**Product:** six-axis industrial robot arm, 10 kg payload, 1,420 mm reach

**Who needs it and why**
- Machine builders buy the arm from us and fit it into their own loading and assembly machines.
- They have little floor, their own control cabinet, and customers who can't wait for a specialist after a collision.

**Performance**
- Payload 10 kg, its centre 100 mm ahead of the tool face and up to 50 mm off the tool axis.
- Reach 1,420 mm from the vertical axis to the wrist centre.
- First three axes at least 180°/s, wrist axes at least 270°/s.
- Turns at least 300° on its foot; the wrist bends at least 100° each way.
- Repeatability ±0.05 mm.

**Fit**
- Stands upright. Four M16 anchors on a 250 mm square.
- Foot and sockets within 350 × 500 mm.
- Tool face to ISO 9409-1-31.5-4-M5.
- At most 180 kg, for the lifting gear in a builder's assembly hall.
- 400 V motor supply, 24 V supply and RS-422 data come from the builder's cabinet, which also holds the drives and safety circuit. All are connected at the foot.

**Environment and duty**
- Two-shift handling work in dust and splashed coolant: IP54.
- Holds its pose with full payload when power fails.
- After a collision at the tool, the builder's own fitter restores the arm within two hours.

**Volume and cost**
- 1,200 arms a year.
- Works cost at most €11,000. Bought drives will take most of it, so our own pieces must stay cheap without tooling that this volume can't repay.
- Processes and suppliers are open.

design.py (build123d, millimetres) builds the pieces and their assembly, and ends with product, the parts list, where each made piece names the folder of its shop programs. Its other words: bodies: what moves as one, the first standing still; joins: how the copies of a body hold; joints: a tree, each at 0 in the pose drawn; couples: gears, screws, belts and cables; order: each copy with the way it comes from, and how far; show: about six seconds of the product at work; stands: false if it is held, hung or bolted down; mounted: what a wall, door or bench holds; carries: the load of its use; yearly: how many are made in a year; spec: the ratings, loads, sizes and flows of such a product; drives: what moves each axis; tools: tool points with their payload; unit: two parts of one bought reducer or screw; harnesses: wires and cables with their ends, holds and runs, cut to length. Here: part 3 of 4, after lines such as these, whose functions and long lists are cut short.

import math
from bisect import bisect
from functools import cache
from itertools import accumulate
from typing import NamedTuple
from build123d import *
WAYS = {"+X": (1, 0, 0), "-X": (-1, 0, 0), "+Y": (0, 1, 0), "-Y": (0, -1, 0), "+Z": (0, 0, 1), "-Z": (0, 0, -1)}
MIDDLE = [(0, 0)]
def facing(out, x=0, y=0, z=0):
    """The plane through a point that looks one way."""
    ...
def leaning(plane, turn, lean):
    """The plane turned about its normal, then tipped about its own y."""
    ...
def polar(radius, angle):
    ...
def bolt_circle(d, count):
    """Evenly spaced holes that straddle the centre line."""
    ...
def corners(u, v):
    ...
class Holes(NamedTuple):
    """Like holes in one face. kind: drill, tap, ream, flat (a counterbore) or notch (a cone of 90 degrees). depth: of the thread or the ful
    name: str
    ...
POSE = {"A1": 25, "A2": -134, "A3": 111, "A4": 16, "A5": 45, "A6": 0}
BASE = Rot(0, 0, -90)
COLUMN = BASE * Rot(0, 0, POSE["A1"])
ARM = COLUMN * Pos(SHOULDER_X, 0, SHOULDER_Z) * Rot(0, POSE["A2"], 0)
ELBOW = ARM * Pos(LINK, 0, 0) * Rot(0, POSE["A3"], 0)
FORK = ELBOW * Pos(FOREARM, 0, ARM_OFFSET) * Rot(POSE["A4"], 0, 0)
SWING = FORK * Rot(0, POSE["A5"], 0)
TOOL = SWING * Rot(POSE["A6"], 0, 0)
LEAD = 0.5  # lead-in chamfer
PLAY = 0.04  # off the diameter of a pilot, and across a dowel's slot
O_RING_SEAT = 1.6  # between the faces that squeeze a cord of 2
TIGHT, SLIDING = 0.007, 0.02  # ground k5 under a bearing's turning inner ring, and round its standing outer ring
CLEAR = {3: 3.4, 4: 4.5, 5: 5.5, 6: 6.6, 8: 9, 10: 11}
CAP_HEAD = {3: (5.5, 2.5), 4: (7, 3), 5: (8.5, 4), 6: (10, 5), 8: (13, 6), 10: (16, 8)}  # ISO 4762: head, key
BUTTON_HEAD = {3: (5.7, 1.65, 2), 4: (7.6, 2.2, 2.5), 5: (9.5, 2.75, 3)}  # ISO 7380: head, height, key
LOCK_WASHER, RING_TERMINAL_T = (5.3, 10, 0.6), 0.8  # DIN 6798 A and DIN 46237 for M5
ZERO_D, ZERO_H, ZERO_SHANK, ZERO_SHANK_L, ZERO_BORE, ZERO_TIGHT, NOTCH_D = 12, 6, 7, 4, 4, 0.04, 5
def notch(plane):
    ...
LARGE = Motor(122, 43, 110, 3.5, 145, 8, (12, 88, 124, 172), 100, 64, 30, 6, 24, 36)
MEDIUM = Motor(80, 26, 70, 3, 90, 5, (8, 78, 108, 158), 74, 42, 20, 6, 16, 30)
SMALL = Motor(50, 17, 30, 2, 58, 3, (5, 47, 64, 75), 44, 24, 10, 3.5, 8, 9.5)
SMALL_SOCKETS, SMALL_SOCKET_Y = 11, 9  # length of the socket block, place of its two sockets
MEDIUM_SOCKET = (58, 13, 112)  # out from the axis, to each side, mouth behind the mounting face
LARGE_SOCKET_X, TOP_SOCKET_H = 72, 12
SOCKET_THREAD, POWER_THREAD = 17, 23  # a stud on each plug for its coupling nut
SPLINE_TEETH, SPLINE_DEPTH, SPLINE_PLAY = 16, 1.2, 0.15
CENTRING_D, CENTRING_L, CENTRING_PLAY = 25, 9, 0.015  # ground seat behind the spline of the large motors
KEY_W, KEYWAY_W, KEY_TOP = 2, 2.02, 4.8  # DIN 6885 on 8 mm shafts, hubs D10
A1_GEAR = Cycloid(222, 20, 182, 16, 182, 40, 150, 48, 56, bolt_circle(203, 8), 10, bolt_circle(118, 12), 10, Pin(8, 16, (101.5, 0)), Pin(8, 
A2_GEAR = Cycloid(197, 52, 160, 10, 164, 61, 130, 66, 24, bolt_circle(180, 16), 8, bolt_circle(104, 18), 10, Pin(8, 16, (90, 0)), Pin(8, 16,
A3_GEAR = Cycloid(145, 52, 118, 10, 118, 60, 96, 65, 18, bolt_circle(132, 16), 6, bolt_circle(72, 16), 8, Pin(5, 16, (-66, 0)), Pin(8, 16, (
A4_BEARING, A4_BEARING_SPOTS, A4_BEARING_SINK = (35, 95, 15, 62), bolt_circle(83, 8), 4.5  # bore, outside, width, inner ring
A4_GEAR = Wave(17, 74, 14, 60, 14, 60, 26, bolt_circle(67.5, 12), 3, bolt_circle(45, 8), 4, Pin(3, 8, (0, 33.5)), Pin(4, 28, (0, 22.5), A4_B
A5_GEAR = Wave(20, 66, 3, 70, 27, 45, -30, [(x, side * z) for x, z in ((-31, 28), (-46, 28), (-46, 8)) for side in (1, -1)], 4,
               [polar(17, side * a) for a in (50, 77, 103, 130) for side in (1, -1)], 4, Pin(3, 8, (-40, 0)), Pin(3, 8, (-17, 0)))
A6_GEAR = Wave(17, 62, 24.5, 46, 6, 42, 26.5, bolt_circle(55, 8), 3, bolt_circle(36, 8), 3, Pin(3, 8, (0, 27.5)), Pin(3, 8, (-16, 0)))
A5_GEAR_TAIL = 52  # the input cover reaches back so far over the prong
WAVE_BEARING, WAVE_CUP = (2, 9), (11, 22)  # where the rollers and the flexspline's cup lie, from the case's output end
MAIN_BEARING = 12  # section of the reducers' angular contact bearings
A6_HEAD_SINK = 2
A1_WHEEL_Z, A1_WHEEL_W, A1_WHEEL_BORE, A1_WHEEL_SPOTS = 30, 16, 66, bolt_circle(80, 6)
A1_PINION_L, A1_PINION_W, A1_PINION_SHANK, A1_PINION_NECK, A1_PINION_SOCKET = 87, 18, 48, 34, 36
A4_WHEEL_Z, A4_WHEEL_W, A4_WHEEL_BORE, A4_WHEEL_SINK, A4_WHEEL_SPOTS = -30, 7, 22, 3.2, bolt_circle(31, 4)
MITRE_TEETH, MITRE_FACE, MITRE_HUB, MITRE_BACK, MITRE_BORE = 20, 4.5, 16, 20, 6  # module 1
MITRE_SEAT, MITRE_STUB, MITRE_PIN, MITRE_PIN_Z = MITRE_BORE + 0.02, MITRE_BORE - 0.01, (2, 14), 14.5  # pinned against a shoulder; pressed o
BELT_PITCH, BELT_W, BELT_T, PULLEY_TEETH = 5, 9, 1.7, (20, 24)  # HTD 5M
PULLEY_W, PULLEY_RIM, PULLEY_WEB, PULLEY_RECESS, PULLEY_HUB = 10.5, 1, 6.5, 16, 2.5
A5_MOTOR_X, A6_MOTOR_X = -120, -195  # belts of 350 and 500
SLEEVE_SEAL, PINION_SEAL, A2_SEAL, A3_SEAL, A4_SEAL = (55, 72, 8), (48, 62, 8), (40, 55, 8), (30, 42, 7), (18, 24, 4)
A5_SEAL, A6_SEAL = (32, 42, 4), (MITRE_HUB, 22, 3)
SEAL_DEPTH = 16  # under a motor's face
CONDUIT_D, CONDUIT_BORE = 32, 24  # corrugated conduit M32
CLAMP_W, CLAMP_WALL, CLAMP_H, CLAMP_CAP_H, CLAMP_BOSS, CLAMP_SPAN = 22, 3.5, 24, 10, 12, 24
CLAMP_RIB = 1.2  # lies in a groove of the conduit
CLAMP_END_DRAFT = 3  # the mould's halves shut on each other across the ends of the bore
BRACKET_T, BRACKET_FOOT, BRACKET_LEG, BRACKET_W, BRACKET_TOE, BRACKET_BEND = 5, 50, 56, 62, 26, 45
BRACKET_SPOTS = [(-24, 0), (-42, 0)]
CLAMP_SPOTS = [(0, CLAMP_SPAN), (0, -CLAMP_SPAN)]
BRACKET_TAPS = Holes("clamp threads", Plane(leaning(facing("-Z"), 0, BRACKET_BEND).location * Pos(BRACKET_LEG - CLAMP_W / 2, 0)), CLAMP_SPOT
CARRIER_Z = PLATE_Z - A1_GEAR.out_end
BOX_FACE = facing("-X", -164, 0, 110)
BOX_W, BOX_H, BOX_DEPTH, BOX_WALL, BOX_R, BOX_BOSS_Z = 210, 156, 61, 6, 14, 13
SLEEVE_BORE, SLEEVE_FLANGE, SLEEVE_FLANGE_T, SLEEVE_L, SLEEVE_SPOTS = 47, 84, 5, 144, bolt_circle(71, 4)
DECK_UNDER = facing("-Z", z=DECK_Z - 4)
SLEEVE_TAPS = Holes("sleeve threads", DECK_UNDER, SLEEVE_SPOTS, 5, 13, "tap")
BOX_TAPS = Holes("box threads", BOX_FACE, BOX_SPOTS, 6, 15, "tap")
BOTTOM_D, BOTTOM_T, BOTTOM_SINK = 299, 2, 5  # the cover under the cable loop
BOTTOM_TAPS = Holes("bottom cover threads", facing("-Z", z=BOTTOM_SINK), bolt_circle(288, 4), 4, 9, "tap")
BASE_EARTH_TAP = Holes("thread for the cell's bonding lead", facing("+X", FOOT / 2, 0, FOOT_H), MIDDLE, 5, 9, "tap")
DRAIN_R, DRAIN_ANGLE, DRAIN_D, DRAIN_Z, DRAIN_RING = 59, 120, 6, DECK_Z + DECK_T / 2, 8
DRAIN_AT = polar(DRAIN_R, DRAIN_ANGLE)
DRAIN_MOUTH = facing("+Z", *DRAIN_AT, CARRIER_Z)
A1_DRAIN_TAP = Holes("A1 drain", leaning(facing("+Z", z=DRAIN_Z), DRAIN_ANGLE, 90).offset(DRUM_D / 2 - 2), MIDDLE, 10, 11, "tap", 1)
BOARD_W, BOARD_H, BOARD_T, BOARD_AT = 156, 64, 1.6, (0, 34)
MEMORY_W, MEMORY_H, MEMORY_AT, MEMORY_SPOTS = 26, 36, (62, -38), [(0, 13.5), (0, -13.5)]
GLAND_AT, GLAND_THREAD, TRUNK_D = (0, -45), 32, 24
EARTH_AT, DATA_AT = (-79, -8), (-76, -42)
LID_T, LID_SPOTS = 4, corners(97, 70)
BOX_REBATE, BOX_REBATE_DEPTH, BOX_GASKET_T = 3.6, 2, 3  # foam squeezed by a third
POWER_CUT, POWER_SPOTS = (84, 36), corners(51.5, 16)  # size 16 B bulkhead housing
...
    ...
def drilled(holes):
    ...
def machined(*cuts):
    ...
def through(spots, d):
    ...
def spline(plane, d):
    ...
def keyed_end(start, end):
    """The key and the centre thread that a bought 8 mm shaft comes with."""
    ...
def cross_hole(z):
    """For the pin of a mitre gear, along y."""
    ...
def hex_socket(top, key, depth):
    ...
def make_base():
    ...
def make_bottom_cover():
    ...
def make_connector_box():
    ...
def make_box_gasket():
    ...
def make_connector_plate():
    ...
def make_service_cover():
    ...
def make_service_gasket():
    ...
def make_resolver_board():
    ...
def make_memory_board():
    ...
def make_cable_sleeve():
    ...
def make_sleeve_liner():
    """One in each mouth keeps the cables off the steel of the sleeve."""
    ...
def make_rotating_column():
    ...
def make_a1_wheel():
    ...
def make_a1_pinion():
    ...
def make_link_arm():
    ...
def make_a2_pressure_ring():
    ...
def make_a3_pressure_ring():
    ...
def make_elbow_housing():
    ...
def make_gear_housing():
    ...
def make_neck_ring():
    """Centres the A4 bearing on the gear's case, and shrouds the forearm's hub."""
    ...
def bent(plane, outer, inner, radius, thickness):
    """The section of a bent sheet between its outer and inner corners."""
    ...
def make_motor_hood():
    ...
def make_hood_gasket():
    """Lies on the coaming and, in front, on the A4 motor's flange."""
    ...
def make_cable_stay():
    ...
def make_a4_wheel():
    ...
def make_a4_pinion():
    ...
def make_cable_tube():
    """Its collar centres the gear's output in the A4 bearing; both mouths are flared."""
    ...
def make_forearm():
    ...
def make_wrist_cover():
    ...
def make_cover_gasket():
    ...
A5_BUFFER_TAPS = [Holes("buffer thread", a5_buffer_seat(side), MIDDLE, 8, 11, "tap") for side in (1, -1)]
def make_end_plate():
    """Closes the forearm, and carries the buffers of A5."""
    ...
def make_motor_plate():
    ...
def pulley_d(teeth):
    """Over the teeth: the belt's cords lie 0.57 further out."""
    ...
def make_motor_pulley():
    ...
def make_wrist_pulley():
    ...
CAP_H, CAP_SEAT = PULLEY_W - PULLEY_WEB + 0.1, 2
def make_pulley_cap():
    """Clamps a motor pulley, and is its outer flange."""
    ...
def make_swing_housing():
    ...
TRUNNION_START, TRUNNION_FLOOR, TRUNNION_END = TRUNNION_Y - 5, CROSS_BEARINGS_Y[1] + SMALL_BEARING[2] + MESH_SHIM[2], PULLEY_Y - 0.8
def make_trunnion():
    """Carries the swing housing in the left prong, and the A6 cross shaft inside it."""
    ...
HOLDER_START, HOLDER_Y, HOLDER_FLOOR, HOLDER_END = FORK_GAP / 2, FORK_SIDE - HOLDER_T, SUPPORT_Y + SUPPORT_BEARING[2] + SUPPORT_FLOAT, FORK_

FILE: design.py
HOLDER_OUTSIDE = [(HOLDER_PILOT - PLAY - 2 * LEAD, HOLDER_START), (HOLDER_PILOT - PLAY, HOLDER_START + LEAD), (HOLDER_PILOT - PLAY, HOLDER_Y), (HOLDER_D, HOLDER_Y), (HOLDER_D, FORK_SIDE), (50, FORK_SIDE), (50, HOLDER_END)]
HOLDER_INSIDE = [(39, HOLDER_END), (39, HOLDER_FLOOR), (SUPPORT_SEAT, HOLDER_FLOOR), (SUPPORT_SEAT, HOLDER_START + LEAD), (SUPPORT_BEARING[1] + 2 * LEAD, HOLDER_START)]


def make_bearing_holder():
    with BuildPart() as part:
        turned(HOLDER_OUTSIDE + HOLDER_INSIDE)
        through(HOLDER_SPOTS, CLEAR[3])
    return part.part


COLLAR_Y = CROSS_BEARINGS_Y[0] + SMALL_BEARING[2], CROSS_BEARINGS_Y[1]
SHAFT_D = SMALL.shaft - SLIDING
SHAFT_INNER = [(MITRE_BORE - 2 * LEAD, SHAFT_START), (MITRE_SEAT, SHAFT_START + LEAD), (MITRE_SEAT, MITRE_BACK), (SHAFT_D, MITRE_BACK), (SHAFT_D, CROSS_BEARINGS_Y[0]),
               (SMALL_JOURNAL, CROSS_BEARINGS_Y[0] + LEAD), (SMALL_JOURNAL, COLLAR_Y[0]), (SHAFT_COLLAR, COLLAR_Y[0])]
SHAFT_OUTER = [(SHAFT_D - 2 * LEAD, SHAFT_END_Y), (SHAFT_D, SHAFT_END_Y - LEAD), (SHAFT_D, COLLAR_Y[1] + SMALL_BEARING[2]),
               (SMALL_JOURNAL, COLLAR_Y[1] + SMALL_BEARING[2] - LEAD), (SMALL_JOURNAL, COLLAR_Y[1]), (SHAFT_COLLAR, COLLAR_Y[1])]
SHAFT_TAP = Holes("end thread", Plane.XY.offset(SHAFT_END_Y), MIDDLE, 3, 8, "tap")


def make_cross_shaft():
    with BuildPart() as part:
        turned([(0, SHAFT_START), *SHAFT_INNER, *SHAFT_OUTER[::-1], (0, SHAFT_END_Y)])
        machined(SHAFT_TAP)
        cross_hole(MITRE_PIN_Z)
        with BuildSketch(facing("+Y", 0, KEY_TOP - KEY_W, KEY_Y)):
            SlotOverall(KEY_L, KEY_W, rotation=90)
        extrude(amount=KEY_W, mode=CUT)
    return part.part


FLANGE_OUTSIDE = [(FLANGE_SPIGOT - PLAY - 2 * LEAD, -3), (FLANGE_SPIGOT - PLAY, LEAD - 3), (FLANGE_SPIGOT - PLAY, 0),
                  (FLANGE_COLLAR, 0), (FLANGE_COLLAR, FLANGE_COLLAR_T), (FLANGE_D, FLANGE_COLLAR_T), (FLANGE_D, FLANGE_T - LEAD), (FLANGE_D - 2 * LEAD, FLANGE_T)]
FLANGE_INSIDE = [(FLANGE_RECESS + 2 * LEAD, FLANGE_T), (FLANGE_RECESS, FLANGE_T - LEAD), (FLANGE_RECESS, FLANGE_T - FLANGE_RECESS_DEPTH), (0, FLANGE_T - FLANGE_RECESS_DEPTH)]


def make_tool_flange():
    with BuildPart() as part:
        turned([(0, -3), *FLANGE_OUTSIDE, *FLANGE_INSIDE])
        machined(*FLANGE_CUTS)
        through([A6_MARK_AT], A6_MARK_D)
    return part.part


ZERO_OUTSIDE = [(ZERO_SHANK - 0.6, -ZERO_SHANK_L), (ZERO_SHANK + ZERO_TIGHT, 0.3 - ZERO_SHANK_L), (ZERO_SHANK + ZERO_TIGHT, 0), (ZERO_D, 0), (ZERO_D, ZERO_H - LEAD), (ZERO_D - 2 * LEAD, ZERO_H)]


def make_zero_reference():
    """Guides the mastering probe's pin into its notch: at A1 0, A2 -90, A3 90, A4 0 and A5 90 degrees."""
    with BuildPart() as part:
        turned([(ZERO_BORE, -ZERO_SHANK_L), *ZERO_OUTSIDE, (ZERO_BORE, ZERO_H)])
    return part.part


# ---------------------------------------------------------------- conduit clamps


@cache
def clamp_outside(height):
    with BuildPart() as part:
        d = CONDUIT_D + 2 * CLAMP_WALL
        extrude(circles(Plane.YZ, d), CLAMP_W, both=True)
        extrude(oblong(Plane.XY, CLAMP_W, 2 * d), d, taper=CLAMP_END_DRAFT, mode=Mode.INTERSECT)
        extrude(circles(Plane.XY, CLAMP_BOSS, CLAMP_SPOTS), height, taper=1)
        drafted(oblong(Plane.XY, CLAMP_W - 2, 2 * CLAMP_SPAN + CLAMP_BOSS + 1, 6), 3)
        drafted(oblong(Plane.XY, 3.5, 2 * CLAMP_SPAN), height - 2)
    return part.part


@cache
def clamp_room(height):
    with BuildPart() as part:
        extrude(circles(Plane.YZ, CONDUIT_D), CLAMP_W, both=True)
        turned([(CONDUIT_D + 2, -CLAMP_RIB), (CONDUIT_D + 2, CLAMP_RIB), (CONDUIT_D - 2 * CLAMP_RIB, CLAMP_RIB / 2), (CONDUIT_D - 2 * CLAMP_RIB, -CLAMP_RIB / 2)], Plane.YZ, CUT)
        extrude(circles(Plane.XY, CLEAR[5] + 0.5, CLAMP_SPOTS), height, taper=0.6)
    return part.part


def clamp_half(height):
    with BuildPart() as part:
        add(clamp_outside(height))
        add(clamp_room(height), mode=CUT)
    return part.part


def make_clamp_saddle():
    return clamp_half(CLAMP_H)


def make_clamp_cap():
    return clamp_half(CLAMP_CAP_H)


def make_clamp_bracket():
    t, tip = BRACKET_T, polar(BRACKET_LEG, BRACKET_BEND)
    with BuildPart() as part:
        inner = [(-BRACKET_FOOT, t), (-t * math.tan(math.radians(BRACKET_BEND / 2)), t), *moved([tip], polar(t, 90 + BRACKET_BEND))]
        extrude(bent(Plane.XZ, [(-BRACKET_FOOT, 0), (0, 0), tip], inner, t, t), BRACKET_W / 2, both=True)
        for side in (1, -1):
            extrude(outline(Plane.XY, [(-BRACKET_FOOT, side * BRACKET_TOE / 2), (-5 * t, side * BRACKET_W / 2), (-BRACKET_FOOT, side * BRACKET_W / 2)]), t, mode=CUT)
        through(BRACKET_SPOTS, CLEAR[6])
        machined(BRACKET_TAPS)
    return part.part


# ---------------------------------------------------------------- bought motors: mounting face at z = 0, shaft along +z, sockets toward +x


def motor_section(motor, z):
    with BuildSketch(Plane.XY.offset(-z)) as sketch:
        Rectangle(motor.frame, motor.frame)
        with Locations(*corners(motor.notch + motor.frame / 2, motor.notch + motor.frame / 2)):
            RectangleRounded(motor.frame, motor.frame, motor.screw, mode=CUT)
        chamfer([v for v in sketch.vertices() if max(abs(v.X), abs(v.Y)) > motor.frame / 2 - 0.01], motor.screw / 2)
    return sketch.sketch


def make_stator(motor):
    flange, end = motor.ends[:2]
    with BuildPart() as part:
        extrude(oblong(Plane.XY, motor.frame, motor.frame, motor.frame / 10), -flange)
        through(bolt_circle(motor.circle, 4), CLEAR[motor.screw])
        extrude(motor_section(motor, flange), flange - end)
        turned([(0, 0), (motor.pilot - PLAY, 0), (motor.pilot - PLAY, motor.pilot_h - LEAD), (motor.pilot - PLAY - 2 * LEAD, motor.pilot_h), (0, motor.pilot_h)])
        turned(band(0, motor.rotor + 1, -end, -flange), mode=CUT)
        through(MIDDLE, motor.journal + 0.06)
    return part.part


def make_rotor(motor):
    """Shaft, magnets, brake disc and resolver rotor."""
    flange, stator, brake, end = motor.ends
    with BuildPart() as part:
        turned(band(0, motor.journal, 3 - end, motor.shoulder))
        turned(band(0, motor.rotor, 0.1 - stator, -flange - 0.1))
        turned(band(0, motor.rotor * 1.25, -stator - 7, -stator - 4))
        turned(band(0, motor.rotor * 0.75, -brake - 7, -brake - 2))
        if motor is SMALL:
            turned(band(0, motor.shaft - 0.02, motor.shoulder, motor.shaft_end))
            keyed_end(motor.shoulder, motor.shaft_end)
        else:
            extrude(spline(Plane.XY.offset(motor.shoulder), motor.shaft - SPLINE_PLAY), motor.shaft_end - motor.shoulder)
        if motor is LARGE:
            turned(band(0, CENTRING_D - CENTRING_PLAY, motor.shoulder, motor.shoulder + CENTRING_L))
            drilled(Holes("centre thread", Plane.XY.offset(motor.shaft_end), MIDDLE, 8, 19, "tap"))
    return part.part


def make_brake(motor):
    _, stator, brake, _ = motor.ends
    with BuildPart() as part:
        extrude(motor_section(motor, stator), stator - brake)
        chamfer(part.faces().sort_by(Axis.Z)[-1].edges(), 0.6)
        turned(band(0, motor.rotor * 1.25 + 1, -stator - 7.2, -stator - 3.8), mode=CUT)
        through(MIDDLE, motor.journal + 0.06)
        if motor is LARGE:
            socket(POWER_SOCKET, 28, 16, POWER_THREAD)
    return part.part


def socket(mouth, d, length, thread=SOCKET_THREAD):
    """A round socket's barrel."""
    extrude(circles(mouth, d), -length)
    extrude(circles(mouth, thread), -8, mode=CUT)


POWER_SOCKET = facing("+X", LARGE_SOCKET_X, 0, -(LARGE.ends[1] + LARGE.ends[2]) / 2)
SIDE_SOCKET = facing("+X", LARGE_SOCKET_X, 0, -LARGE.ends[2] - 20)
TOP_SOCKET = facing("+X", 8, 0, -LARGE.ends[3] - TOP_SOCKET_H)
MEDIUM_SOCKETS = [facing("+Z", MEDIUM_SOCKET[0], side * MEDIUM_SOCKET[1], -MEDIUM_SOCKET[2]) for side in (1, -1)]
SMALL_MOUTHS = [facing("+X", 0, side * SMALL_SOCKET_Y, -SMALL.ends[3] - SMALL_SOCKETS / 2) for side in (1, -1)]


def make_resolver(motor, top=False):
    _, _, brake, end = motor.ends
    with BuildPart() as part:
        turned([(0, -end), (motor.cap, -end, motor.cap / 7), (motor.cap, -brake), (0, -brake)])
        if motor is SMALL:
            extrude(oblong(Plane.XY.offset(2 - end), 12, 38, 1, (-6, 0)), -SMALL_SOCKETS - 2)
            for mouth, width in zip(SMALL_MOUTHS, (13.3, 16.3)):
                extrude(oblong(mouth, width, 7.3), -6.5, mode=CUT)
        elif motor is MEDIUM:
            extrude(oblong(facing("+Z", MEDIUM_SOCKET[0] - 8, 0, -MEDIUM_SOCKET[2] - 6), 42, 52, 10), -26)
            for mouth in MEDIUM_SOCKETS:
                socket(mouth, 22, 10)
        elif top:
            extrude(oblong(facing("-Z", -12, 0, -end), 30, 30, 6), TOP_SOCKET_H + 22)
            fillet(part.faces().sort_by(Axis.Z)[0].edges(), 5)
            socket(TOP_SOCKET, 22, 10)
        else:
            socket(SIDE_SOCKET, 22, 26)
        turned([(0, 2 - end), (motor.journal + 1, 2 - end), (motor.journal + 1, -brake - 8), (motor.rotor * 0.75 + 1, -brake - 8), (motor.rotor * 0.75 + 1, -brake), (0, -brake)], mode=CUT)
    return part.part


# ---------------------------------------------------------------- bought reducers: the case's mounting face at z = 0


def bearing_places(gear):
    return [6 - gear.nose_end, -MAIN_BEARING - 2]


A2_NOTCH = notch(facing("-Y", 0, -A2_GEAR.d / 2, LINK_LUGS["A2"].gauge - A2_CASE_Y))
A3_NOTCH = notch(facing("+Y", 0, A3_GEAR.d / 2, LINK_LUGS["A3"].gauge - A3_CASE_Y))
A5_NOTCH = notch(facing("+Y", 0, A5_GEAR.pilot / 2, -A5_ZERO.plane.origin.Y - FORK_SIDE))


def make_case(gear, *marks):
    pilot = gear.pilot - PLAY
    with BuildPart() as part:
        turned([(gear.out + 1, -gear.nose_end), (gear.nose, -gear.nose_end), (gear.nose, -gear.flange), (gear.d - 2, -gear.flange), (gear.d, 1 - gear.flange), (gear.d, -1), (gear.d - 2, 0),
                (pilot, 0), (pilot, gear.pilot_h - 1), (pilot - 2, gear.pilot_h), (gear.out + 1, gear.pilot_h)])
        turned(band(gear.pilot - 3.2, gear.pilot, 3.6, 6.4), mode=CUT)
        for z in bearing_places(gear):
            turned(band(0, gear.out + MAIN_BEARING, z, z + MAIN_BEARING), mode=CUT)
        through(gear.case_spots, CLEAR[gear.case_screw])
        machined(gear.case_pin.hole(Plane.XY), *marks)
    return part.part


def make_main_bearing(gear):
    with BuildPart() as part:
        turned([(*corner, 1) for corner in band(gear.out - MAIN_BEARING, gear.out + MAIN_BEARING, 0, MAIN_BEARING)])
    return part.part


def carrier_taps(gear):
    return Holes("output threads", facing("-Z", z=-gear.out_end), gear.out_spots, gear.out_screw, 21, "tap")


def make_carrier(gear):
    # the output with its cranks, discs and main seal as one body
    with BuildPart() as part:
        turned([(gear.bore + 0.06, -gear.out_end), (gear.out - PLAY - 2 * LEAD, -gear.out_end), (gear.out - PLAY, LEAD - gear.out_end), (gear.out - PLAY, gear.pilot_h), (gear.bore + 0.06, gear.pilot_h)])
        for z in bearing_places(gear):
            turned(band(gear.out - MAIN_BEARING - 0.06, gear.out, z - 0.03, z + MAIN_BEARING + 0.03), mode=CUT)
        if gear is A1_GEAR:
            turned([(0, -0.1), (86.06, -0.1), (86.06, 8.1), (76.06, 8.1), (76.06, gear.pilot_h), (0, gear.pilot_h)], mode=CUT)
            turned(band(0, SLEEVE_SEAL[0] + 3.2, 5.6 - gear.out_end, 8.4 - gear.out_end), mode=CUT)
            # drain way, and its branch to the room over the main seal
            through([DRAIN_AT], DRAIN_D)
            extrude(circles(leaning(facing("+Z", *DRAIN_AT, 3.5 - gear.nose_end), DRAIN_ANGLE, 90), 4), gear.out / 2, mode=CUT)
        else:
            turned(band(0, gear.bore + 8.2, -45.1, -34.9), mode=CUT)
        machined(carrier_taps(gear), gear.out_pin.hole(carrier_taps(gear).plane))
    return part.part


CENTRE_GEAR_TAPS = Holes("wheel threads", Plane.XY.offset(A1_WHEEL_Z), A1_WHEEL_SPOTS, 5, 11, "tap")


def make_centre_gear():
    with BuildPart() as part:
        turned([(58, 0), (86, 0), (86, 8), (76, 8), (76, 17), (92, 17), (92, A1_WHEEL_Z), (A1_WHEEL_BORE - PLAY, A1_WHEEL_Z), (A1_WHEEL_BORE - PLAY, A1_WHEEL_Z + 8), (58, A1_WHEEL_Z + 8)])
        machined(CENTRE_GEAR_TAPS)
    return part.part

def make_input_shaft(gear, motor, seal, motor_z):
    top = motor_z - motor.shoulder
    with BuildPart() as part:
        turned([(0, -45), (gear.bore + 8, -45), (gear.bore + 8, -35), (gear.bore, -35), (gear.bore, 20), (seal[0], 28), (seal[0], top - 1.5), (seal[0] - 2, top), (0, top)])
        extrude(spline(Plane.XY.offset(top), motor.shaft), motor.shoulder - motor.shaft_end - 2, mode=CUT)
        if motor is LARGE:
            extrude(circles(Plane.XY.offset(top), CENTRING_D), -CENTRING_L - 1, mode=CUT)
    return part.part


def wave_taps(gear):
    return Holes("output threads", facing("+Z" if gear.out_face > 0 else "-Z", z=gear.out_face), gear.out_spots, gear.out_screw, 9.5 if gear is A4_GEAR else 8.2, "tap")


def wave_levels(gear):
    """The way to the output, the case's end on that side, and its other end."""
    return (1, gear.flange, -gear.pilot_h) if gear.out_face > 0 else (-1, -gear.pilot_h, gear.flange)


def wave_journal(gear):
    return 25 if gear is A4_GEAR else 14


def wave_race(gear, play=0):
    """The output's outline inside the case: its crossed rollers, or on A4 a plain hub that runs clear."""
    (start, end), rollers = WAVE_BEARING, gear.mesh + 4 + 2 * play
    if gear is A4_GEAR:
        return [(gear.out - PLAY + bool(play), 0), (gear.out - PLAY + bool(play), end + play)]
    return [(gear.out - PLAY + 2 * play, 0), (gear.out - PLAY + 2 * play, start - play), (rollers, start - play), (rollers, end + play)]


def make_wave_case(gear):
    """Circular spline and input cover; on A5 and A6 also the outer ring of the crossed roller bearing."""
    way, front, _ = wave_levels(gear)
    with BuildPart() as part:
        turned([(0, -gear.pilot_h), (gear.pilot - PLAY - 2 * LEAD, -gear.pilot_h), (gear.pilot - PLAY, LEAD - gear.pilot_h), (gear.pilot - PLAY, 0), (gear.d, 0), (gear.d, gear.flange - LEAD), (gear.d - 2 * LEAD, gear.flange), (0, gear.flange)])
        if gear is A5_GEAR:
            extrude(outline(Plane.XY, band(-A5_GEAR_TAIL, 0, -gear.d / 2 - 0.5, gear.d / 2 + 0.5), 5), gear.flange)
            machined(A5_NOTCH)
        room = [(0, 0), *wave_race(gear, PLAY), (gear.mesh + 0.2, WAVE_BEARING[1] + PLAY), (gear.mesh + 0.2, WAVE_CUP[1] + 0.5), (0, WAVE_CUP[1] + 0.5)]
        turned([(d, front - way * depth) for d, depth in room], mode=CUT)
        through(MIDDLE, wave_journal(gear) + 0.06)
        through(gear.case_spots, CLEAR[gear.case_screw])
        machined(gear.case_pin.hole(facing("-Z", *gear.case_pin.at))._replace(spots=MIDDLE))
        if gear is A6_GEAR:
            extrude(circles(Plane.XY.offset(gear.flange), 6, gear.case_spots), -A6_HEAD_SINK, mode=CUT)
            extrude(circles(Plane.XY.offset(gear.flange), A6_MARK_D, [A6_MARK_AT]), -1.5, mode=CUT)
    return part.part


def make_wave_output(gear):
    """Flexspline with its hub; on A5 and A6 that is the inner ring of the crossed roller bearing."""
    way, front, _ = wave_levels(gear)
    face, taps, (floor, rim) = -abs(gear.out_face - front), wave_taps(gear), WAVE_CUP
    with BuildPart() as part:
        profile = [(0, face), (gear.out - PLAY - 2 * LEAD, face), (gear.out - PLAY, face + LEAD), *wave_race(gear)[1:],
                   (gear.mesh, WAVE_BEARING[1]), (gear.mesh, rim), (gear.mesh - 1.8, rim), (gear.mesh - 1.8, floor), (0, floor)]
        turned([(d, front - way * depth) for d, depth in profile])
        machined(taps, gear.out_pin.slot(taps.plane))
        if gear is A4_GEAR:
            through(MIDDLE, A4_SEAL[0] + 0.1)
            extrude(circles(taps.plane, A4_BEARING[0]), -TUBE_SINK, mode=CUT)
        if gear is A6_GEAR:
            extrude(circles(taps.plane, FLANGE_SPIGOT), -4, mode=CUT)
    return part.part


A4_WHEEL_TAPS = Holes("wheel threads", facing("-Z", z=A4_WHEEL_Z + A4_WHEEL_W), A4_WHEEL_SPOTS, 3, 8, "tap")


def make_wave_generator(gear):
    way, front, _ = wave_levels(gear)
    inner, rim = front - way * (WAVE_CUP[0] + 0.05), front - way * (WAVE_CUP[1] + 0.45)
    with BuildPart() as part:
        turned(band(0, gear.mesh - 1.9, rim, rim + way * 6))
        if gear is A4_GEAR:
            seat = A4_WHEEL_Z + A4_WHEEL_W
            turned([(0, A4_WHEEL_Z), (A4_WHEEL_BORE - SLIDING, A4_WHEEL_Z), (A4_WHEEL_BORE - SLIDING, seat), (38, seat), (38, seat + 8), (wave_journal(gear), seat + 8), (wave_journal(gear), inner), (0, inner)])
            machined(A4_WHEEL_TAPS)
            through(MIDDLE, A4_SEAL[0] + 1)
        elif gear is A5_GEAR:
            shoulder, end = SMALL.shoulder - PULLEY_HUB, SMALL.shaft_end
            turned([(0, inner), (wave_journal(gear), inner), (wave_journal(gear), shoulder), (SHAFT_D, shoulder), (SHAFT_D, end), (0, end)])
            keyed_end(end - KEY_L, end)
        else:
            turned([(0, SHAFT_START - NOSE_X), *((min(d, MITRE_STUB), z - NOSE_X) for d, z in SHAFT_INNER[:3]), (wave_journal(gear), MITRE_BACK - NOSE_X), (wave_journal(gear), inner), (0, inner)])
            cross_hole(MITRE_PIN_Z - NOSE_X)
    return part.part


# ---------------------------------------------------------------- other bought parts


def raceway(size, play=0):
    # the balls or rollers are drawn as part of the inner ring, the seals as part of the outer ring
    bore, outside, width, ring = size
    ring, track, edge = ring + 2 * play, ring + (outside - bore) / 6 + 2 * play, width / 4 - play
    return [(ring, 0), (ring, edge), (track, edge), (track, width - edge), (ring, width - edge), (ring, width)]


def make_inner_ring(size):
    with BuildPart() as part:
        turned([*raceway(size), (size[0], size[2]), (size[0], 0)])
    return part.part


def make_outer_ring(size):
    with BuildPart() as part:
        turned([*raceway(size, PLAY), (size[1], size[2], 0.3), (size[1], 0, 0.3)])
    return part.part


def make_a4_inner_ring():
    with BuildPart() as part:
        add(make_inner_ring(A4_BEARING))
        through([*A4_GEAR.out_spots, A4_GEAR.out_pin.at], CLEAR[4])
    return part.part


def make_a4_outer_ring():
    with BuildPart() as part:
        add(make_outer_ring(A4_BEARING))
        through(A4_BEARING_SPOTS, CLEAR[4])
        extrude(circles(Plane.XY.offset(A4_BEARING[2]), 8, A4_BEARING_SPOTS), -A4_BEARING_SINK, mode=CUT)
    return part.part


def make_mitre_gear():
    """The apex of its pitch cone is the origin."""
    r, lean = MITRE_TEETH / 2, math.sqrt(0.5)
    toe = 1 - MITRE_FACE * lean / r
    root = (2 * (r - 1.25 * lean), r + 1.25 * lean)
    flank = [(-1.6, 0.92), (-0.6, 0.88), (0, 0.72), (0.5, 0.52), (1, 0.27)]
    heel = [Vector(r + h * lean, side * w, r - h * lean) for side in (1, -1) for h, w in flank[::side]]
    tooth = Solid.make_loft([Wire.make_polygon([p * f for p in heel]) for f in (toe, 1)], True)
    with BuildPart() as part:
        turned([(0, root[1] * toe), (root[0] * toe, root[1] * toe), root, (root[0], root[1] + 1), (MITRE_HUB, root[1] + 1), (MITRE_HUB, MITRE_BACK), (0, MITRE_BACK)])
        with PolarLocations(0, MITRE_TEETH):
            add(tooth)
        through(MIDDLE, MITRE_BORE)
        cross_hole(MITRE_PIN_Z)
    return part.part


def make_belt(centres):
    # its back and cords, without the teeth
    with BuildPart() as part:
        for extra, mode in ((BELT_T, Mode.ADD), (0.02, CUT)):
            small, large = (pulley_d(teeth) / 2 + extra for teeth in PULLEY_TEETH)
            angle = 90 + math.degrees(math.asin((large - small) / centres))
            with BuildSketch():
                with BuildLine():
                    front = CenterArc((0, 0), large, -angle, 2 * angle)
                    rear = CenterArc((-centres, 0), small, angle, 360 - 2 * angle)
                    Line(front @ 1, rear @ 0)
                    Line(rear @ 1, front @ 0)
                make_face()
            extrude(amount=BELT_W, mode=mode)
    return part.part


def make_ring(inner, outer, width):
    with BuildPart() as part:
        turned(band(inner, outer, 0, width))
    return part.part


def make_circlip():
    with BuildPart() as part:
        turned(band(18.5, CIRCLIP_GROOVE[0], 0, CIRCLIP_T))
        extrude(oblong(Plane.XY, 6, 4, at=(CIRCLIP_GROOVE[0] / 2, 0)), CIRCLIP_T, mode=CUT)
    return part.part


def make_lip_seal(shaft, bore, width):
    with BuildPart() as part:
        wall = (bore - shaft) / 3
        turned([(shaft + 1, 0), (bore, 0), (bore, width), (bore - wall, width), (bore - wall, width / 4), (shaft + wall, width / 4), (shaft + wall, width * 0.8), (shaft - 0.3, width * 0.8), (shaft - 0.3, width * 0.6)])
    return part.part


def make_o_ring(bore, cord=2):
    with BuildPart() as part:
        Torus((bore + cord) / 2, cord / 2)
    return part.part


def make_pin(d, length):
    with BuildPart() as part:
        extrude(circles(Plane.XY, d), length)
        chamfer(part.edges().filter_by(GeomType.CIRCLE), d / 10)
    return part.part


def make_spring_pin(d, length):
    """Its slot lies away from the cables."""
    with BuildPart() as part:
        add(make_pin(d, length))
        through(MIDDLE, 0.6 * d)
        extrude(oblong(Plane.XY, d / 10, d, at=(0, d / 2)), length, mode=CUT)
    return part.part


def make_key():
    with BuildPart() as part:
        with BuildSketch():
            SlotOverall(KEY_L, KEY_W, rotation=90)
        extrude(amount=KEY_W)
    return part.part


@cache
def make_cap_screw(d, length):
    head, key = CAP_HEAD[d]
    with BuildPart() as part:
        turned([(0, -length), (d * 0.8, -length), (d, d / 10 - length), (d, 0), (head, 0), (head, d * 0.9), (head * 0.9, d), (0, d)])
        hex_socket(d, key, d * 0.55)
    return part.part


@cache
def make_button_screw(d, length):
    head, height, key = BUTTON_HEAD[d]
    with BuildPart() as part:
        turned([(0, -length), (d * 0.8, -length), (d, d / 10 - length), (d, 0), (head, 0), (head, height * 0.15), (head * 0.9, height * 0.4), (head * 0.45, height), (0, height)])
        hex_socket(height, key, height * 0.6)
    return part.part


def make_oil_plug():
    with BuildPart() as part:
        turned([(0, -8), (10, -8), (10, 0), (14, 0), (14, 3), (0, 3)])
        hex_socket(3, 5, 5)
    return part.part


def make_buffer(d, height):
    with BuildPart() as part:
        turned([(0, -9), (8, -9), (8, 0), (d, 0), (d, height, 3), (0, height)])
    return part.part


POWER_PLUG, SIGNAL_PLUG, ELBOW_PLUG = (28, 60, POWER_THREAD), (21, 46, SOCKET_THREAD), (21, 70, SOCKET_THREAD)  # diameter, length, thread


def make_plug(d, length, thread):
    """A round plug: coupling, barrel and cable gland."""
    with BuildPart() as part:
        turned([(0, -7), (thread, -7), (thread, 0), (d, 0), (d, length * 0.3), (d - 4, length * 0.3), (d - 4, length * 0.4), (d - 1, length * 0.4), (d - 1, length * 0.72), (d - 7, length * 0.78), (d - 7, length), (0, length)])
        extrude(outline(Plane.XY.offset(length * 0.82), bolt_circle(d - 2, 6)), length * 0.13)
    return part.part


CLIP_LOOP = facing("+Y", CLIP_REACH, 0, CLIP_BORE / 2 + CLIP_T + 0.2)


def make_cable_clip():
    with BuildPart() as part:
        extrude(oblong(Plane.XY, CLIP_REACH + 5, CLIP_W - 0.4, 2, (CLIP_REACH / 2 - 2.5, 0)), 2 * CLIP_T)
        extrude(circles(CLIP_LOOP, CLIP_BORE + 2 * CLIP_T), CLIP_W / 2, both=True)
        extrude(circles(CLIP_LOOP, CLIP_BORE), CLIP_W, both=True, mode=CUT)
        through(MIDDLE, CLEAR[5])
    return part.part


def make_grommet():
    with BuildPart() as part:
        turned([(18, 0, 3), (WINDOW_D - 1, 0), (WINDOW_D + 0.6, 2), (WINDOW_D + 0.6, 11, 2), (18, 11, 3)])
    return part.part


def make_gland():
    with BuildPart() as part:
        turned([(0, -10), (GLAND_THREAD, -10), (GLAND_THREAD, 0), (34, 0), (34, 26, 5), (0, 26)])
        for z, height in ((0, 5), (10, 10)):
            extrude(outline(Plane.XY.offset(z), bolt_circle(41, 6)), height)
        through(MIDDLE, TRUNK_D)
    return part.part


POWER_INSERT, DATA_INSERT = 10, 10  # how far the inserts reach in behind the sockets' flanges


def make_power_socket():
    with BuildPart() as part:
        extrude(oblong(Plane.XY, 113, 43, 4), 4)
        through(POWER_SPOTS, CLEAR[4])
        extrude(oblong(Plane.XY, 93, 43, 5), 28)
        extrude(oblong(Plane.XY.offset(28), 85, 35, 3), -12, mode=CUT)
        extrude(oblong(Plane.XY, POWER_CUT[0] - 2, POWER_CUT[1] - 2, 2), -POWER_INSERT)
        extrude(circles(Plane.XY.offset(16), 2.5, POWER_PINS), 9)
        extrude(circles(Plane.YZ, 6, [(0, 16)]), 51, both=True)
    return part.part


POWER_PINS = [(7 * (column - 4.5), 7 * (row - 1.5)) for column in range(10) for row in range(4)]
EARTH_FRAME = [(9 * (column - 3.5), side * 15) for column in range(8) for side in (1, -1)]  # terminals on the insert's frame, which is one with the housing and the leading earth contacts


def make_data_socket():
    with BuildPart() as part:
        extrude(oblong(Plane.XY, 26, 26, 3), 3)
        through(DATA_SPOTS, 3.2)
        turned([(0, -DATA_INSERT), (DATA_CUT - 0.4, -DATA_INSERT), (DATA_CUT - 0.4, 8), (22, 8), (22, 22), (18, 22), (18, 12), (0, 12)])
    return part.part


# ---------------------------------------------------------------- places


def aimed(plane, z, x):
    """A place at the plane's origin, with its z and x pointing as named."""
    return Plane(plane.origin, WAYS[x], WAYS[z]).location


def up(z):
    return Pos(0, 0, z)


def over(frame, holes, grip=0):
    """The places of what is screwed into these holes, through a grip."""
    return [frame * holes.plane.location * Pos(u, v, grip) for u, v in holes.spots]


def point(frame, x=0, y=0, z=0):
    return [round(v, 3) for v in (frame * Pos(x, y, z)).position]


def way(frame, name="+Z"):
    return [round(v, 6) for v in (frame * Pos(*WAYS[name])).position - frame.position]


FLIP = Rot(180, 0, 0)
BOX = BASE * BOX_FACE.location
LID = BOX * up(BOX_DEPTH)
MOTOR_AT = {
    "A1": COLUMN * aimed(A1_MOTOR_FACE, "-Z", "+Y"), "A2": COLUMN * aimed(A2_MOTOR_FACE, "-Y", "-X"),
    "A3": ELBOW * aimed(A3_MOTOR_FACE, "-Y", "-Z"), "A4": ELBOW * aimed(A4_MOTOR_FACE, "+X", "-Z"),
    "A5": FORK * aimed(MOTOR_FACE["A5"], "-Y", "+Z"), "A6": FORK * aimed(MOTOR_FACE["A6"], "+Y", "+Z")}
LARGE_AT, SMALL_AT, BELT_MOTOR_AT = ([MOTOR_AT[axis] for axis in axes] for axes in (("A1", "A2"), ("A4", "A5", "A6"), SIDES))
GEAR_AT = {"A1": COLUMN * A1_FACE.location, "A2": COLUMN * A2_FACE.location, "A3": ELBOW * A3_FACE.location,
           "A4": ELBOW * A4_FACE.location, "A5": FORK * A5_FACE.location, "A6": SWING * A6_FACE.location}
A1_PINION_AT = COLUMN * A1_MOTOR_FACE.location * up(-LARGE.shoulder - A1_PINION_L)
A4_INPUT_AT = ELBOW * aimed(A4_FACE, "+X", "-Z")
A4_OUTPUT_AT = GEAR_AT["A4"] * Rot(0, 0, POSE["A4"])
A5_OUTPUT_AT = SWING * A5_FACE.location
A6_OUTPUT_AT = TOOL * A6_FACE.location
CARRIER_AT = {"A1": BASE * A1_FACE.location, "A2": GEAR_AT["A2"] * Rot(0, 0, POSE["A2"]), "A3": GEAR_AT["A3"] * Rot(0, 0, -POSE["A3"])}
CROSS_AT = SWING * facing("+Y").location
MITRE_AT = [CROSS_AT, SWING * facing("+X").location * Rot(0, 0, 180 / MITRE_TEETH)]
HOLDER_AT = FORK * facing("+Y").location
PULLEY_AT = [FORK * facing("-Y", y=-PULLEY_Y).location, CROSS_AT * up(PULLEY_Y) * Rot(0, 0, 90)]
WASHER_AT = [place * up(PULLEY_WEB) for place in (MOTOR_AT["A4"] * up(SMALL.shoulder), *PULLEY_AT)]
COVER_AT = [FORK, FORK * FLIP]
BRACKET_AT = COLUMN * COLUMN_BRACKET_TAPS.plane.location
# The middles of the five clamps from the column to the elbow; the conduit runs along their x.
CLAMP_AT = [frame * taps.plane.location * up(CLAMP_H) for frame, taps in (
    (BRACKET_AT, BRACKET_TAPS), (COLUMN, COLUMN_CLAMP_TAPS), (ARM, LINK_CLAMP_TAPS[0]), (ARM, LINK_CLAMP_TAPS[1]), (ELBOW, ELBOW_CLAMP_TAPS))]
CLIP_AT = ELBOW * CLIP_TAP.plane.location
POWER_PLUG_AT = [place * POWER_SOCKET.location for place in LARGE_AT]
SIGNAL_PLUG_AT = [MOTOR_AT["A1"] * TOP_SOCKET.location, MOTOR_AT["A2"] * SIDE_SOCKET.location]
ELBOW_PLUG_AT = [MOTOR_AT["A3"] * mouth.location for mouth in MEDIUM_SOCKETS]
A5_BUFFER_AT = [FORK * CROTCH_TAPS.plane.location * taps.plane.location for taps in A5_BUFFER_TAPS]
STAY_AT = ELBOW * HOUSING_REAR.location
HATCH_ON = LID * Pos(*HATCH_AT, LID_T)
EARTHS_AT = over(ELBOW, ELBOW_EARTH_TAP) + over(COLUMN, COLUMN_EARTH_TAP) + over(FORK, FORK_EARTH_TAP) + over(BASE, BASE_EARTH_TAP) + over(BASE, BOX_EARTH_TAP, BOX_BOSS_Z)
OIL_AT = over(COLUMN, A1_OIL_TAP) + over(COLUMN, A2_OIL_TAPS) + over(BASE, A1_DRAIN_TAP) + over(ELBOW, A3_OIL_TAP) + over(SWING, GREASE_TAP)
ZERO_AT = over(COLUMN, A1_ZERO) + over(ARM, LUG_ZEROS["A2"]) + over(ARM, LUG_ZEROS["A3"]) + over(GEAR_AT["A4"], A4_ZERO) + over(SWING, A5_ZERO)
GEARS = {"A1": A1_GEAR, "A2": A2_GEAR, "A3": A3_GEAR, "A4": A4_GEAR, "A5": A5_GEAR, "A6": A6_GEAR}
OUTPUT_AT = {**{axis: place * up(-GEARS[axis].out_end) for axis, place in CARRIER_AT.items()},
             "A4": A4_OUTPUT_AT * up(A4_GEAR.out_face), "A5": A5_OUTPUT_AT * up(A5_GEAR.out_face), "A6": A6_OUTPUT_AT * up(A6_GEAR.out_face)}
# The dowels that clock each reducer's case and output: (axis, side) gives the size and the place
CLOCKING = {(axis, side): (pin[:2], frames[axis] * Pos(*pin.at, -pin.reach))
            for axis, gear in GEARS.items() for side, pin, frames in (("case", gear.case_pin, GEAR_AT), ("output", gear.out_pin, OUTPUT_AT))}
DOWELS = {"Main dowel": A1_GEAR.case_pin[:2], "Dowel": (DOWEL_D, DOWEL_L), "A4 dowel": A4_GEAR.out_pin[:2], "Wrist dowel": A4_GEAR.case_pin[:2]}

CAP, BUTTON = "ISO4762", "ISO7380"
SCREWS = {  # standard, thread, length, places
    "A1 carrier screw": (CAP, 10, 40, over(CARRIER_AT["A1"], carrier_taps(A1_GEAR), CARRIER_Z - DECK_UNDER.origin.Z)),
    "Sleeve screw": (CAP, 5, 16, over(BASE, SLEEVE_TAPS, SLEEVE_FLANGE_T)),
    "Bottom cover screw": (BUTTON, 4, 8, over(BASE, BOTTOM_TAPS, BOTTOM_T)),
    "Box screw": (CAP, 6, 25, over(BASE, BOX_TAPS, BOX_BOSS_Z)),
    "Board screw": (CAP, 3, 8, over(BOX, BOARD_TAPS, BOARD_T)),
    "Earth screw": (CAP, 5, 8, [*(place * up(LOCK_WASHER[2] + RING_TERMINAL_T) for place in EARTHS_AT[:3]), EARTHS_AT[3] * up(LOCK_WASHER[2])]),
    "Box earth screw": (CAP, 5, 25, [EARTHS_AT[4] * up(LOCK_WASHER[2] + RING_TERMINAL_T)]),
    "Service cover screw": (BUTTON, 4, 8, over(LID, HATCH_TAPS, HATCH_GAP + HATCH_T)),
    "Connector plate screw": (BUTTON, 5, 12, over(BOX, LID_TAPS, LID_T)),
    "Power socket screw": (CAP, 4, 8, over(LID, POWER_TAPS, 4)),
    "Data socket screw": (CAP, 3, 6, over(LID, DATA_TAPS, 3)),
    "A1 case screw": (CAP, 10, 35, over(COLUMN, A1_CASE_TAPS, A1_GEAR.flange)),
    "A1 wheel screw": (CAP, 5, 25, over(GEAR_AT["A1"], CENTRE_GEAR_TAPS, A1_WHEEL_W)),
    "Draw screw": (CAP, 8, 70, [A1_PINION_AT * FLIP]),
    "A1 motor screw": (CAP, 8, 25, over(COLUMN, A1_MOTOR_TAPS, LARGE.ends[0])),
    "A2 motor screw": (CAP, 8, 25, over(COLUMN, A2_MOTOR_TAPS, LARGE.ends[0])),
    "A2 case screw": (CAP, 8, 65, over(COLUMN, A2_CASE_TAPS, A2_GEAR.flange)),
    "A2 carrier screw": (CAP, 10, 40, over(CARRIER_AT["A2"], carrier_taps(A2_GEAR), A2_HUB_Y - HUB_SINK - A2_FLOOR_Y + PRESSURE_RING_T)),
    "A3 carrier screw": (CAP, 8, 35, over(CARRIER_AT["A3"], carrier_taps(A3_GEAR), A3_HUB_Y - HUB_SINK - A3_FLOOR_Y + PRESSURE_RING_T)),
    "A3 case screw": (CAP, 6, 65, over(ELBOW, A3_CASE_TAPS, A3_GEAR.flange)),
    "A3 motor screw": (CAP, 5, 20, over(ELBOW, A3_MOTOR_TAPS, MEDIUM.ends[0])),
    "Gear housing screw": (CAP, 6, 25, [place for taps in HOUSING_TAPS for place in over(ELBOW, taps, HOUSING_GRIP)]),
    "Stay screw": (CAP, 3, 8, over(ELBOW, STAY_TAPS, STAY_T)),
    "A4 motor screw": (CAP, 3, 10, over(ELBOW, A4_MOTOR_TAPS, SMALL.ends[0])),
    "A4 case screw": (CAP, 3, 20, over(ELBOW, A4_CASE_TAPS, A4_GEAR.flange)),
    "A4 bearing screw": (CAP, 4, 45, over(ELBOW, A4_BEARING_TAPS, A4_GEAR.out_face + A4_BEARING[2] - A4_BEARING_SINK)),
    "A4 output screw": (CAP, 4, 35, over(A4_OUTPUT_AT, wave_taps(A4_GEAR), A4_BEARING[2] + FORK_WEB_T)),
    "A4 wheel screw": (CAP, 3, 10, over(A4_INPUT_AT, A4_WHEEL_TAPS, A4_WHEEL_W - A4_WHEEL_SINK)),
    "Hood screw": (BUTTON, 4, 8, [place for taps in HOOD_TAPS for place in over(ELBOW, taps, HOOD_T)]),
    "End plate screw": (BUTTON, 4, 10, over(FORK, CROTCH_TAPS, CROTCH_PLATE_T)),
    "A5 case screw": (CAP, 4, 10, over(FORK, A5_CASE_TAPS, A5_GEAR.flange)),
    "Holder screw": (CAP, 3, 12, over(FORK, HOLDER_TAPS, HOLDER_T)),
    "A5 output screw": (CAP, 4, 12, over(A5_OUTPUT_AT, wave_taps(A5_GEAR), SWING_WALL)),
    "Trunnion screw": (CAP, 3, 10, over(SWING, TRUNNION_TAPS, TRUNNION_T)),
    "A6 case screw": (CAP, 3, 30, over(SWING, A6_CASE_TAPS, A6_GEAR.flange - A6_HEAD_SINK)),
    "Flange screw": (CAP, 3, 10, over(A6_OUTPUT_AT, wave_taps(A6_GEAR), FLANGE_COLLAR_T)),
    "Wrist motor screw": (CAP, 3, 8, [place for frame in BELT_MOTOR_AT for place in over(frame, MOTOR_PLATE_TAPS, SMALL.ends[0])]),
    "Motor plate screw": (CAP, 4, 10, [place for taps in PLATE_TAPS.values() for place in over(FORK, taps, MOTOR_PLATE_T)]),
    "Shaft end screw": (BUTTON, 3, 8, [place * up(1) for place in WASHER_AT] + [place * up(SMALL.shoulder + PULLEY_WEB + CAP_SEAT) for place in BELT_MOTOR_AT]),
    "Cover screw": (CAP, 3, 10, [place for taps in COVER_TAPS.values() for place in over(FORK, taps, COVER_FOOT + COVER_SEAT)]),
    "Bracket screw": (CAP, 6, 12, over(COLUMN, COLUMN_BRACKET_TAPS, BRACKET_T)),
    "Clip screw": (CAP, 5, 10, over(ELBOW, CLIP_TAP, 2 * CLIP_T)),
    "Clamp screw": (CAP, 5, 40, [place * Pos(u, v, CLAMP_CAP_H) for place in CLAMP_AT for u, v in CLAMP_SPOTS]),
}


def screws(name):
    standard, d, length, places = SCREWS[name]
    return copies({CAP: make_cap_screw, BUTTON: make_button_screw}[standard](d, length), places)


def dowels(name):
    return copies(make_pin(*DOWELS[name]), [place for size, place in CLOCKING.values() if size == DOWELS[name]])


def copies(piece, places):
    return [place * piece for place in places]


if __name__ == "__main__":
    assembly = Compound(children=[
        BASE * make_base(),  # Base-1
        BASE * BOTTOM_TAPS.plane.location * make_bottom_cover(),  # Bottom cover-1
        BOX * make_connector_box(),  # Connector box-1
        LID * up(-BOX_REBATE_DEPTH) * make_box_gasket(),  # Box gasket-1
        LID * make_connector_plate(),  # Connector plate-1
        HATCH_ON * make_service_gasket(),  # Service gasket-1
        HATCH_ON * up(HATCH_GAP) * make_service_cover(),  # Service cover-1
        LID * Pos(*GLAND_AT, LID_T) * make_power_socket(),  # Power socket-1
        LID * Pos(*DATA_AT, LID_T) * make_data_socket(),  # Data socket-1
        BOX * Pos(*GLAND_AT) * FLIP * make_gland(),  # Cable gland-1
        BOX * Pos(*BOARD_AT, BOX_BOSS_Z) * make_resolver_board(),  # Resolver board-1
        BOX * Pos(*MEMORY_AT, BOX_BOSS_Z) * make_memory_board(),  # Memory board-1

        BASE * up(DECK_UNDER.origin.Z) * make_cable_sleeve(),  # Cable sleeve-1
        BASE * up(CARRIER_Z + 7) * make_o_ring(54.5),  # Sleeve O-ring-1
        *copies(make_sleeve_liner(), [BASE * up(DECK_UNDER.origin.Z + SLEEVE_L), BASE * DECK_UNDER.location * up(SLEEVE_FLANGE_T)]),  # Sleeve liner
        BASE * DRAIN_MOUTH.location * up(-O_RING_SEAT / 2) * make_o_ring(DRAIN_RING),  # Drain O-ring-1
        *dowels("Main dowel"),  # Main dowel
        *dowels("Dowel"),  # Dowel
        *dowels("A4 dowel"),  # A4 dowel
        *dowels("Wrist dowel"),  # Wrist dowel

        COLUMN * make_rotating_column(),  # Rotating column-1
        GEAR_AT["A1"] * make_case(A1_GEAR),  # A1 reducer case-1
        CARRIER_AT["A1"] * make_carrier(A1_GEAR),  # A1 carrier-1
        *copies(make_main_bearing(A1_GEAR), [GEAR_AT["A1"] * up(z) for z in bearing_places(A1_GEAR)]),  # A1 main bearing
        GEAR_AT["A1"] * make_centre_gear(),  # A1 centre gear-1
        GEAR_AT["A1"] * up(5) * make_o_ring(A1_GEAR.pilot - 3.5),  # A1 O-ring-1
        GEAR_AT["A1"] * up(A1_WHEEL_Z) * make_a1_wheel(),  # A1 wheel-1
        A1_PINION_AT * make_a1_pinion(),  # A1 pinion-1
        COLUMN * up(CHAMBER_TOP + SLEEVE_SEAL[2]) * FLIP * make_lip_seal(*SLEEVE_SEAL),  # Sleeve seal-1
        MOTOR_AT["A1"] * up(SEAL_DEPTH - PINION_SEAL[2]) * make_lip_seal(*PINION_SEAL),  # A1 shaft seal-1
        *copies(make_stator(LARGE), LARGE_AT),  # Main stator
        *copies(make_rotor(LARGE), LARGE_AT),  # Main rotor
        *copies(make_brake(LARGE), LARGE_AT),  # Main brake
        MOTOR_AT["A1"] * make_resolver(LARGE, top=True),  # A1 resolver-1
        MOTOR_AT["A2"] * make_resolver(LARGE),  # A2 resolver-1
        *copies(make_buffer(20, 12), [COLUMN * face.location for face in BUFFER_FACES]),  # A1 buffer

        GEAR_AT["A2"] * make_case(A2_GEAR, A2_NOTCH),  # A2 reducer case-1
        CARRIER_AT["A2"] * make_carrier(A2_GEAR),  # A2 carrier-1
        *copies(make_main_bearing(A2_GEAR), [GEAR_AT["A2"] * up(z) for z in bearing_places(A2_GEAR)]),  # A2 main bearing
        GEAR_AT["A2"] * make_input_shaft(A2_GEAR, LARGE, A2_SEAL, A2_MOTOR_Y - A2_CASE_Y),  # A2 input shaft-1
        GEAR_AT["A2"] * up(5) * make_o_ring(A2_GEAR.pilot - 3.5),  # A2 O-ring-1
        MOTOR_AT["A2"] * up(SEAL_DEPTH - A2_SEAL[2]) * make_lip_seal(*A2_SEAL),  # A2 shaft seal-1
        ARM * make_link_arm(),  # Link arm-1
        *copies(make_o_ring(CARRIER_RING), [ARM * face.location * up(-O_RING_SEAT / 2) for face in CARRIER_FACES]),  # Carrier O-ring
        ARM * A2_FLOOR.location * make_a2_pressure_ring(),  # A2 pressure ring-1
        ARM * A3_FLOOR.location * make_a3_pressure_ring(),  # A3 pressure ring-1
        *copies(make_buffer(LINK_LUGS["A2"].buffer, LINK_BUFFER_H), [ARM * face.location for face in LUG_FACES["A2"]]),  # A2 buffer
        *copies(make_buffer(LINK_LUGS["A3"].buffer, LINK_BUFFER_H), [ARM * face.location for face in LUG_FACES["A3"]]),  # A3 buffer

        ELBOW * make_elbow_housing(),  # Elbow housing-1
        GEAR_AT["A3"] * make_case(A3_GEAR, A3_NOTCH),  # A3 reducer case-1
        CARRIER_AT["A3"] * make_carrier(A3_GEAR),  # A3 carrier-1
        *copies(make_main_bearing(A3_GEAR), [GEAR_AT["A3"] * up(z) for z in bearing_places(A3_GEAR)]),  # A3 main bearing
        GEAR_AT["A3"] * make_input_shaft(A3_GEAR, MEDIUM, A3_SEAL, A3_MOTOR_Y - A3_CASE_Y),  # A3 input shaft-1
        GEAR_AT["A3"] * up(5) * make_o_ring(A3_GEAR.pilot - 3.5),  # A3 O-ring-1
        MOTOR_AT["A3"] * up(SEAL_DEPTH - A3_SEAL[2]) * make_lip_seal(*A3_SEAL),  # A3 shaft seal-1
        MOTOR_AT["A3"] * make_stator(MEDIUM),  # Elbow stator-1
        MOTOR_AT["A3"] * make_rotor(MEDIUM),  # Elbow rotor-1
        MOTOR_AT["A3"] * make_brake(MEDIUM),  # Elbow brake-1
        MOTOR_AT["A3"] * make_resolver(MEDIUM),  # Elbow resolver-1

        ELBOW * make_gear_housing(),  # Gear housing-1
        *copies(make_pin(DOWEL_D, DOWEL_L), [ELBOW * ELBOW_FACE.location * Pos(u, v, -DOWEL_L / 2) for u, v in DOWEL_SPOTS]),  # Dowel
        ELBOW * up(HOOD_TOP - HOOD_T - HOOD_GASKET_T) * make_hood_gasket(),  # Hood gasket-1
        ELBOW * make_motor_hood(),  # Motor hood-1
        GEAR_AT["A4"] * make_wave_case(A4_GEAR),  # A4 circular spline-1
        A4_OUTPUT_AT * make_wave_output(A4_GEAR),  # A4 flexspline-1
        A4_INPUT_AT * make_wave_generator(A4_GEAR),  # A4 wave generator-1
        A4_INPUT_AT * up(A4_WHEEL_Z) * make_a4_wheel(),  # A4 wheel-1
        MOTOR_AT["A4"] * up(SMALL.shoulder) * make_a4_pinion(),  # A4 pinion-1
        GEAR_AT["A4"] * up(HOUSING_WALL - HOUSING_L - A4_SEAL[2]) * make_lip_seal(*A4_SEAL),  # A4 shaft seal-1
        OUTPUT_AT["A4"] * up(TUBE_COLLAR - TUBE_SINK) * FLIP * make_cable_tube(),  # Cable tube-1
        FORK * FORK_REAR_FACE.location * up(O_RING_SEAT / 2) * make_o_ring(TUBE_RING),  # Tube O-ring-1
        STAY_AT * make_cable_stay(),  # Cable stay-1
        GEAR_AT["A4"] * make_neck_ring(),  # Neck ring-1
        GEAR_AT["A4"] * up(A4_GEAR.out_face) * make_a4_outer_ring(),  # A4 bearing outer ring-1
        OUTPUT_AT["A4"] * make_a4_inner_ring(),  # A4 bearing inner ring-1
        *copies(make_stator(SMALL), SMALL_AT),  # Wrist stator
        *copies(make_rotor(SMALL), SMALL_AT),  # Wrist rotor
        *copies(make_brake(SMALL), SMALL_AT),  # Wrist brake
        *copies(make_resolver(SMALL), SMALL_AT),  # Wrist resolver

        FORK * make_forearm(),  # Forearm-1
        FORK * facing("+Y", TIE_BAR_AT[0], -TIE_BAR_L / 2, TIE_BAR_AT[1]).location * make_spring_pin(TIE_BAR_D, TIE_BAR_L),  # Tie bar-1
        FORK * CROTCH_TAPS.plane.location * make_end_plate(),  # End plate-1
        *copies(make_buffer(*A5_BUFFER), A5_BUFFER_AT),  # A5 buffer
        *copies(make_cover_gasket(), COVER_AT),  # Cover gasket
        *copies(make_wrist_cover(), COVER_AT),  # Wrist cover
        *copies(make_motor_plate(), [FORK * face.location for face in MOTOR_FACE.values()]),  # Motor plate
        *copies(make_motor_pulley(), [place * up(SMALL.shoulder) for place in BELT_MOTOR_AT]),  # Motor pulley
        *copies(make_pulley_cap(), [place * up(SMALL.shoulder + PULLEY_WEB) for place in BELT_MOTOR_AT]),  # Pulley cap
        *copies(make_wrist_pulley(), PULLEY_AT),  # Wrist pulley
        *copies(make_ring(3.2, 12, 1), WASHER_AT),  # End washer
        FORK * SIDE_FACE["A5"].location * up(SMALL.shoulder + PULLEY_RIM + 0.3) * make_belt(-A5_MOTOR_X),  # A5 belt-1
        FORK * SIDE_FACE["A6"].location * up(SMALL.shoulder + PULLEY_RIM + 0.3) * make_belt(-A6_MOTOR_X),  # A6 belt-1

        GEAR_AT["A5"] * make_wave_case(A5_GEAR),  # A5 circular spline-1
        A5_OUTPUT_AT * make_wave_output(A5_GEAR),  # A5 flexspline-1
        GEAR_AT["A5"] * make_wave_generator(A5_GEAR),  # A5 wave generator-1
        SWING * make_swing_housing(),  # Swing housing-1
        CROSS_AT * make_trunnion(),  # Trunnion-1
        HOLDER_AT * make_bearing_holder(),  # Bearing holder-1
        HOLDER_AT * up(SUPPORT_Y) * make_outer_ring(SUPPORT_BEARING),  # Support bearing outer ring-1
        CROSS_AT * up(SUPPORT_Y) * make_inner_ring(SUPPORT_BEARING),  # Support bearing inner ring-1
        *copies(make_outer_ring(SMALL_BEARING), [CROSS_AT * up(y) for y in CROSS_BEARINGS_Y]),  # Shaft bearing outer ring
        *copies(make_inner_ring(SMALL_BEARING), [CROSS_AT * up(y) for y in CROSS_BEARINGS_Y]),  # Shaft bearing inner ring
        CROSS_AT * up(CROSS_BEARINGS_Y[0] - CIRCLIP_T) * make_circlip(),  # Circlip-1
        CROSS_AT * up(TRUNNION_FLOOR - MESH_SHIM[2]) * make_ring(*MESH_SHIM),  # Mesh shim-1
        HOLDER_AT * up(HOLDER_START + LEAD + A5_SEAL[2]) * FLIP * make_lip_seal(A5_SEAL[0], SUPPORT_SEAT, A5_SEAL[2]),  # A5 shaft seal-1
        CROSS_AT * up(TRUNNION_START + LEAD + A6_SEAL[2]) * FLIP * make_lip_seal(A6_SEAL[0], SMALL_SEAT, A6_SEAL[2]),  # A6 shaft seal-1
        CROSS_AT * make_cross_shaft(),  # Cross shaft-1
        CROSS_AT * facing("+Y", 0, KEY_TOP - KEY_W, KEY_Y).location * make_key(),  # Key-1
        *copies(make_mitre_gear(), MITRE_AT),  # Mitre gear
        *copies(make_pin(*MITRE_PIN), [place * facing("+Y", 0, -MITRE_PIN[1] / 2, MITRE_PIN_Z).location for place in MITRE_AT]),  # Mitre pin
        GEAR_AT["A6"] * make_wave_case(A6_GEAR),  # A6 circular spline-1
        A6_OUTPUT_AT * make_wave_output(A6_GEAR),  # A6 flexspline-1
        MITRE_AT[1] * up(NOSE_X) * make_wave_generator(A6_GEAR),  # A6 wave generator-1
        OUTPUT_AT["A6"] * make_tool_flange(),  # Tool flange-1

        BRACKET_AT * make_clamp_bracket(),  # Clamp bracket-1
        *copies(make_clamp_saddle(), [place * FLIP for place in CLAMP_AT]),  # Clamp saddle
        *copies(make_clamp_cap(), CLAMP_AT),  # Clamp cap
        ELBOW * WINDOW.location * up(GROMMET_Y) * make_grommet(),  # Grommet-1
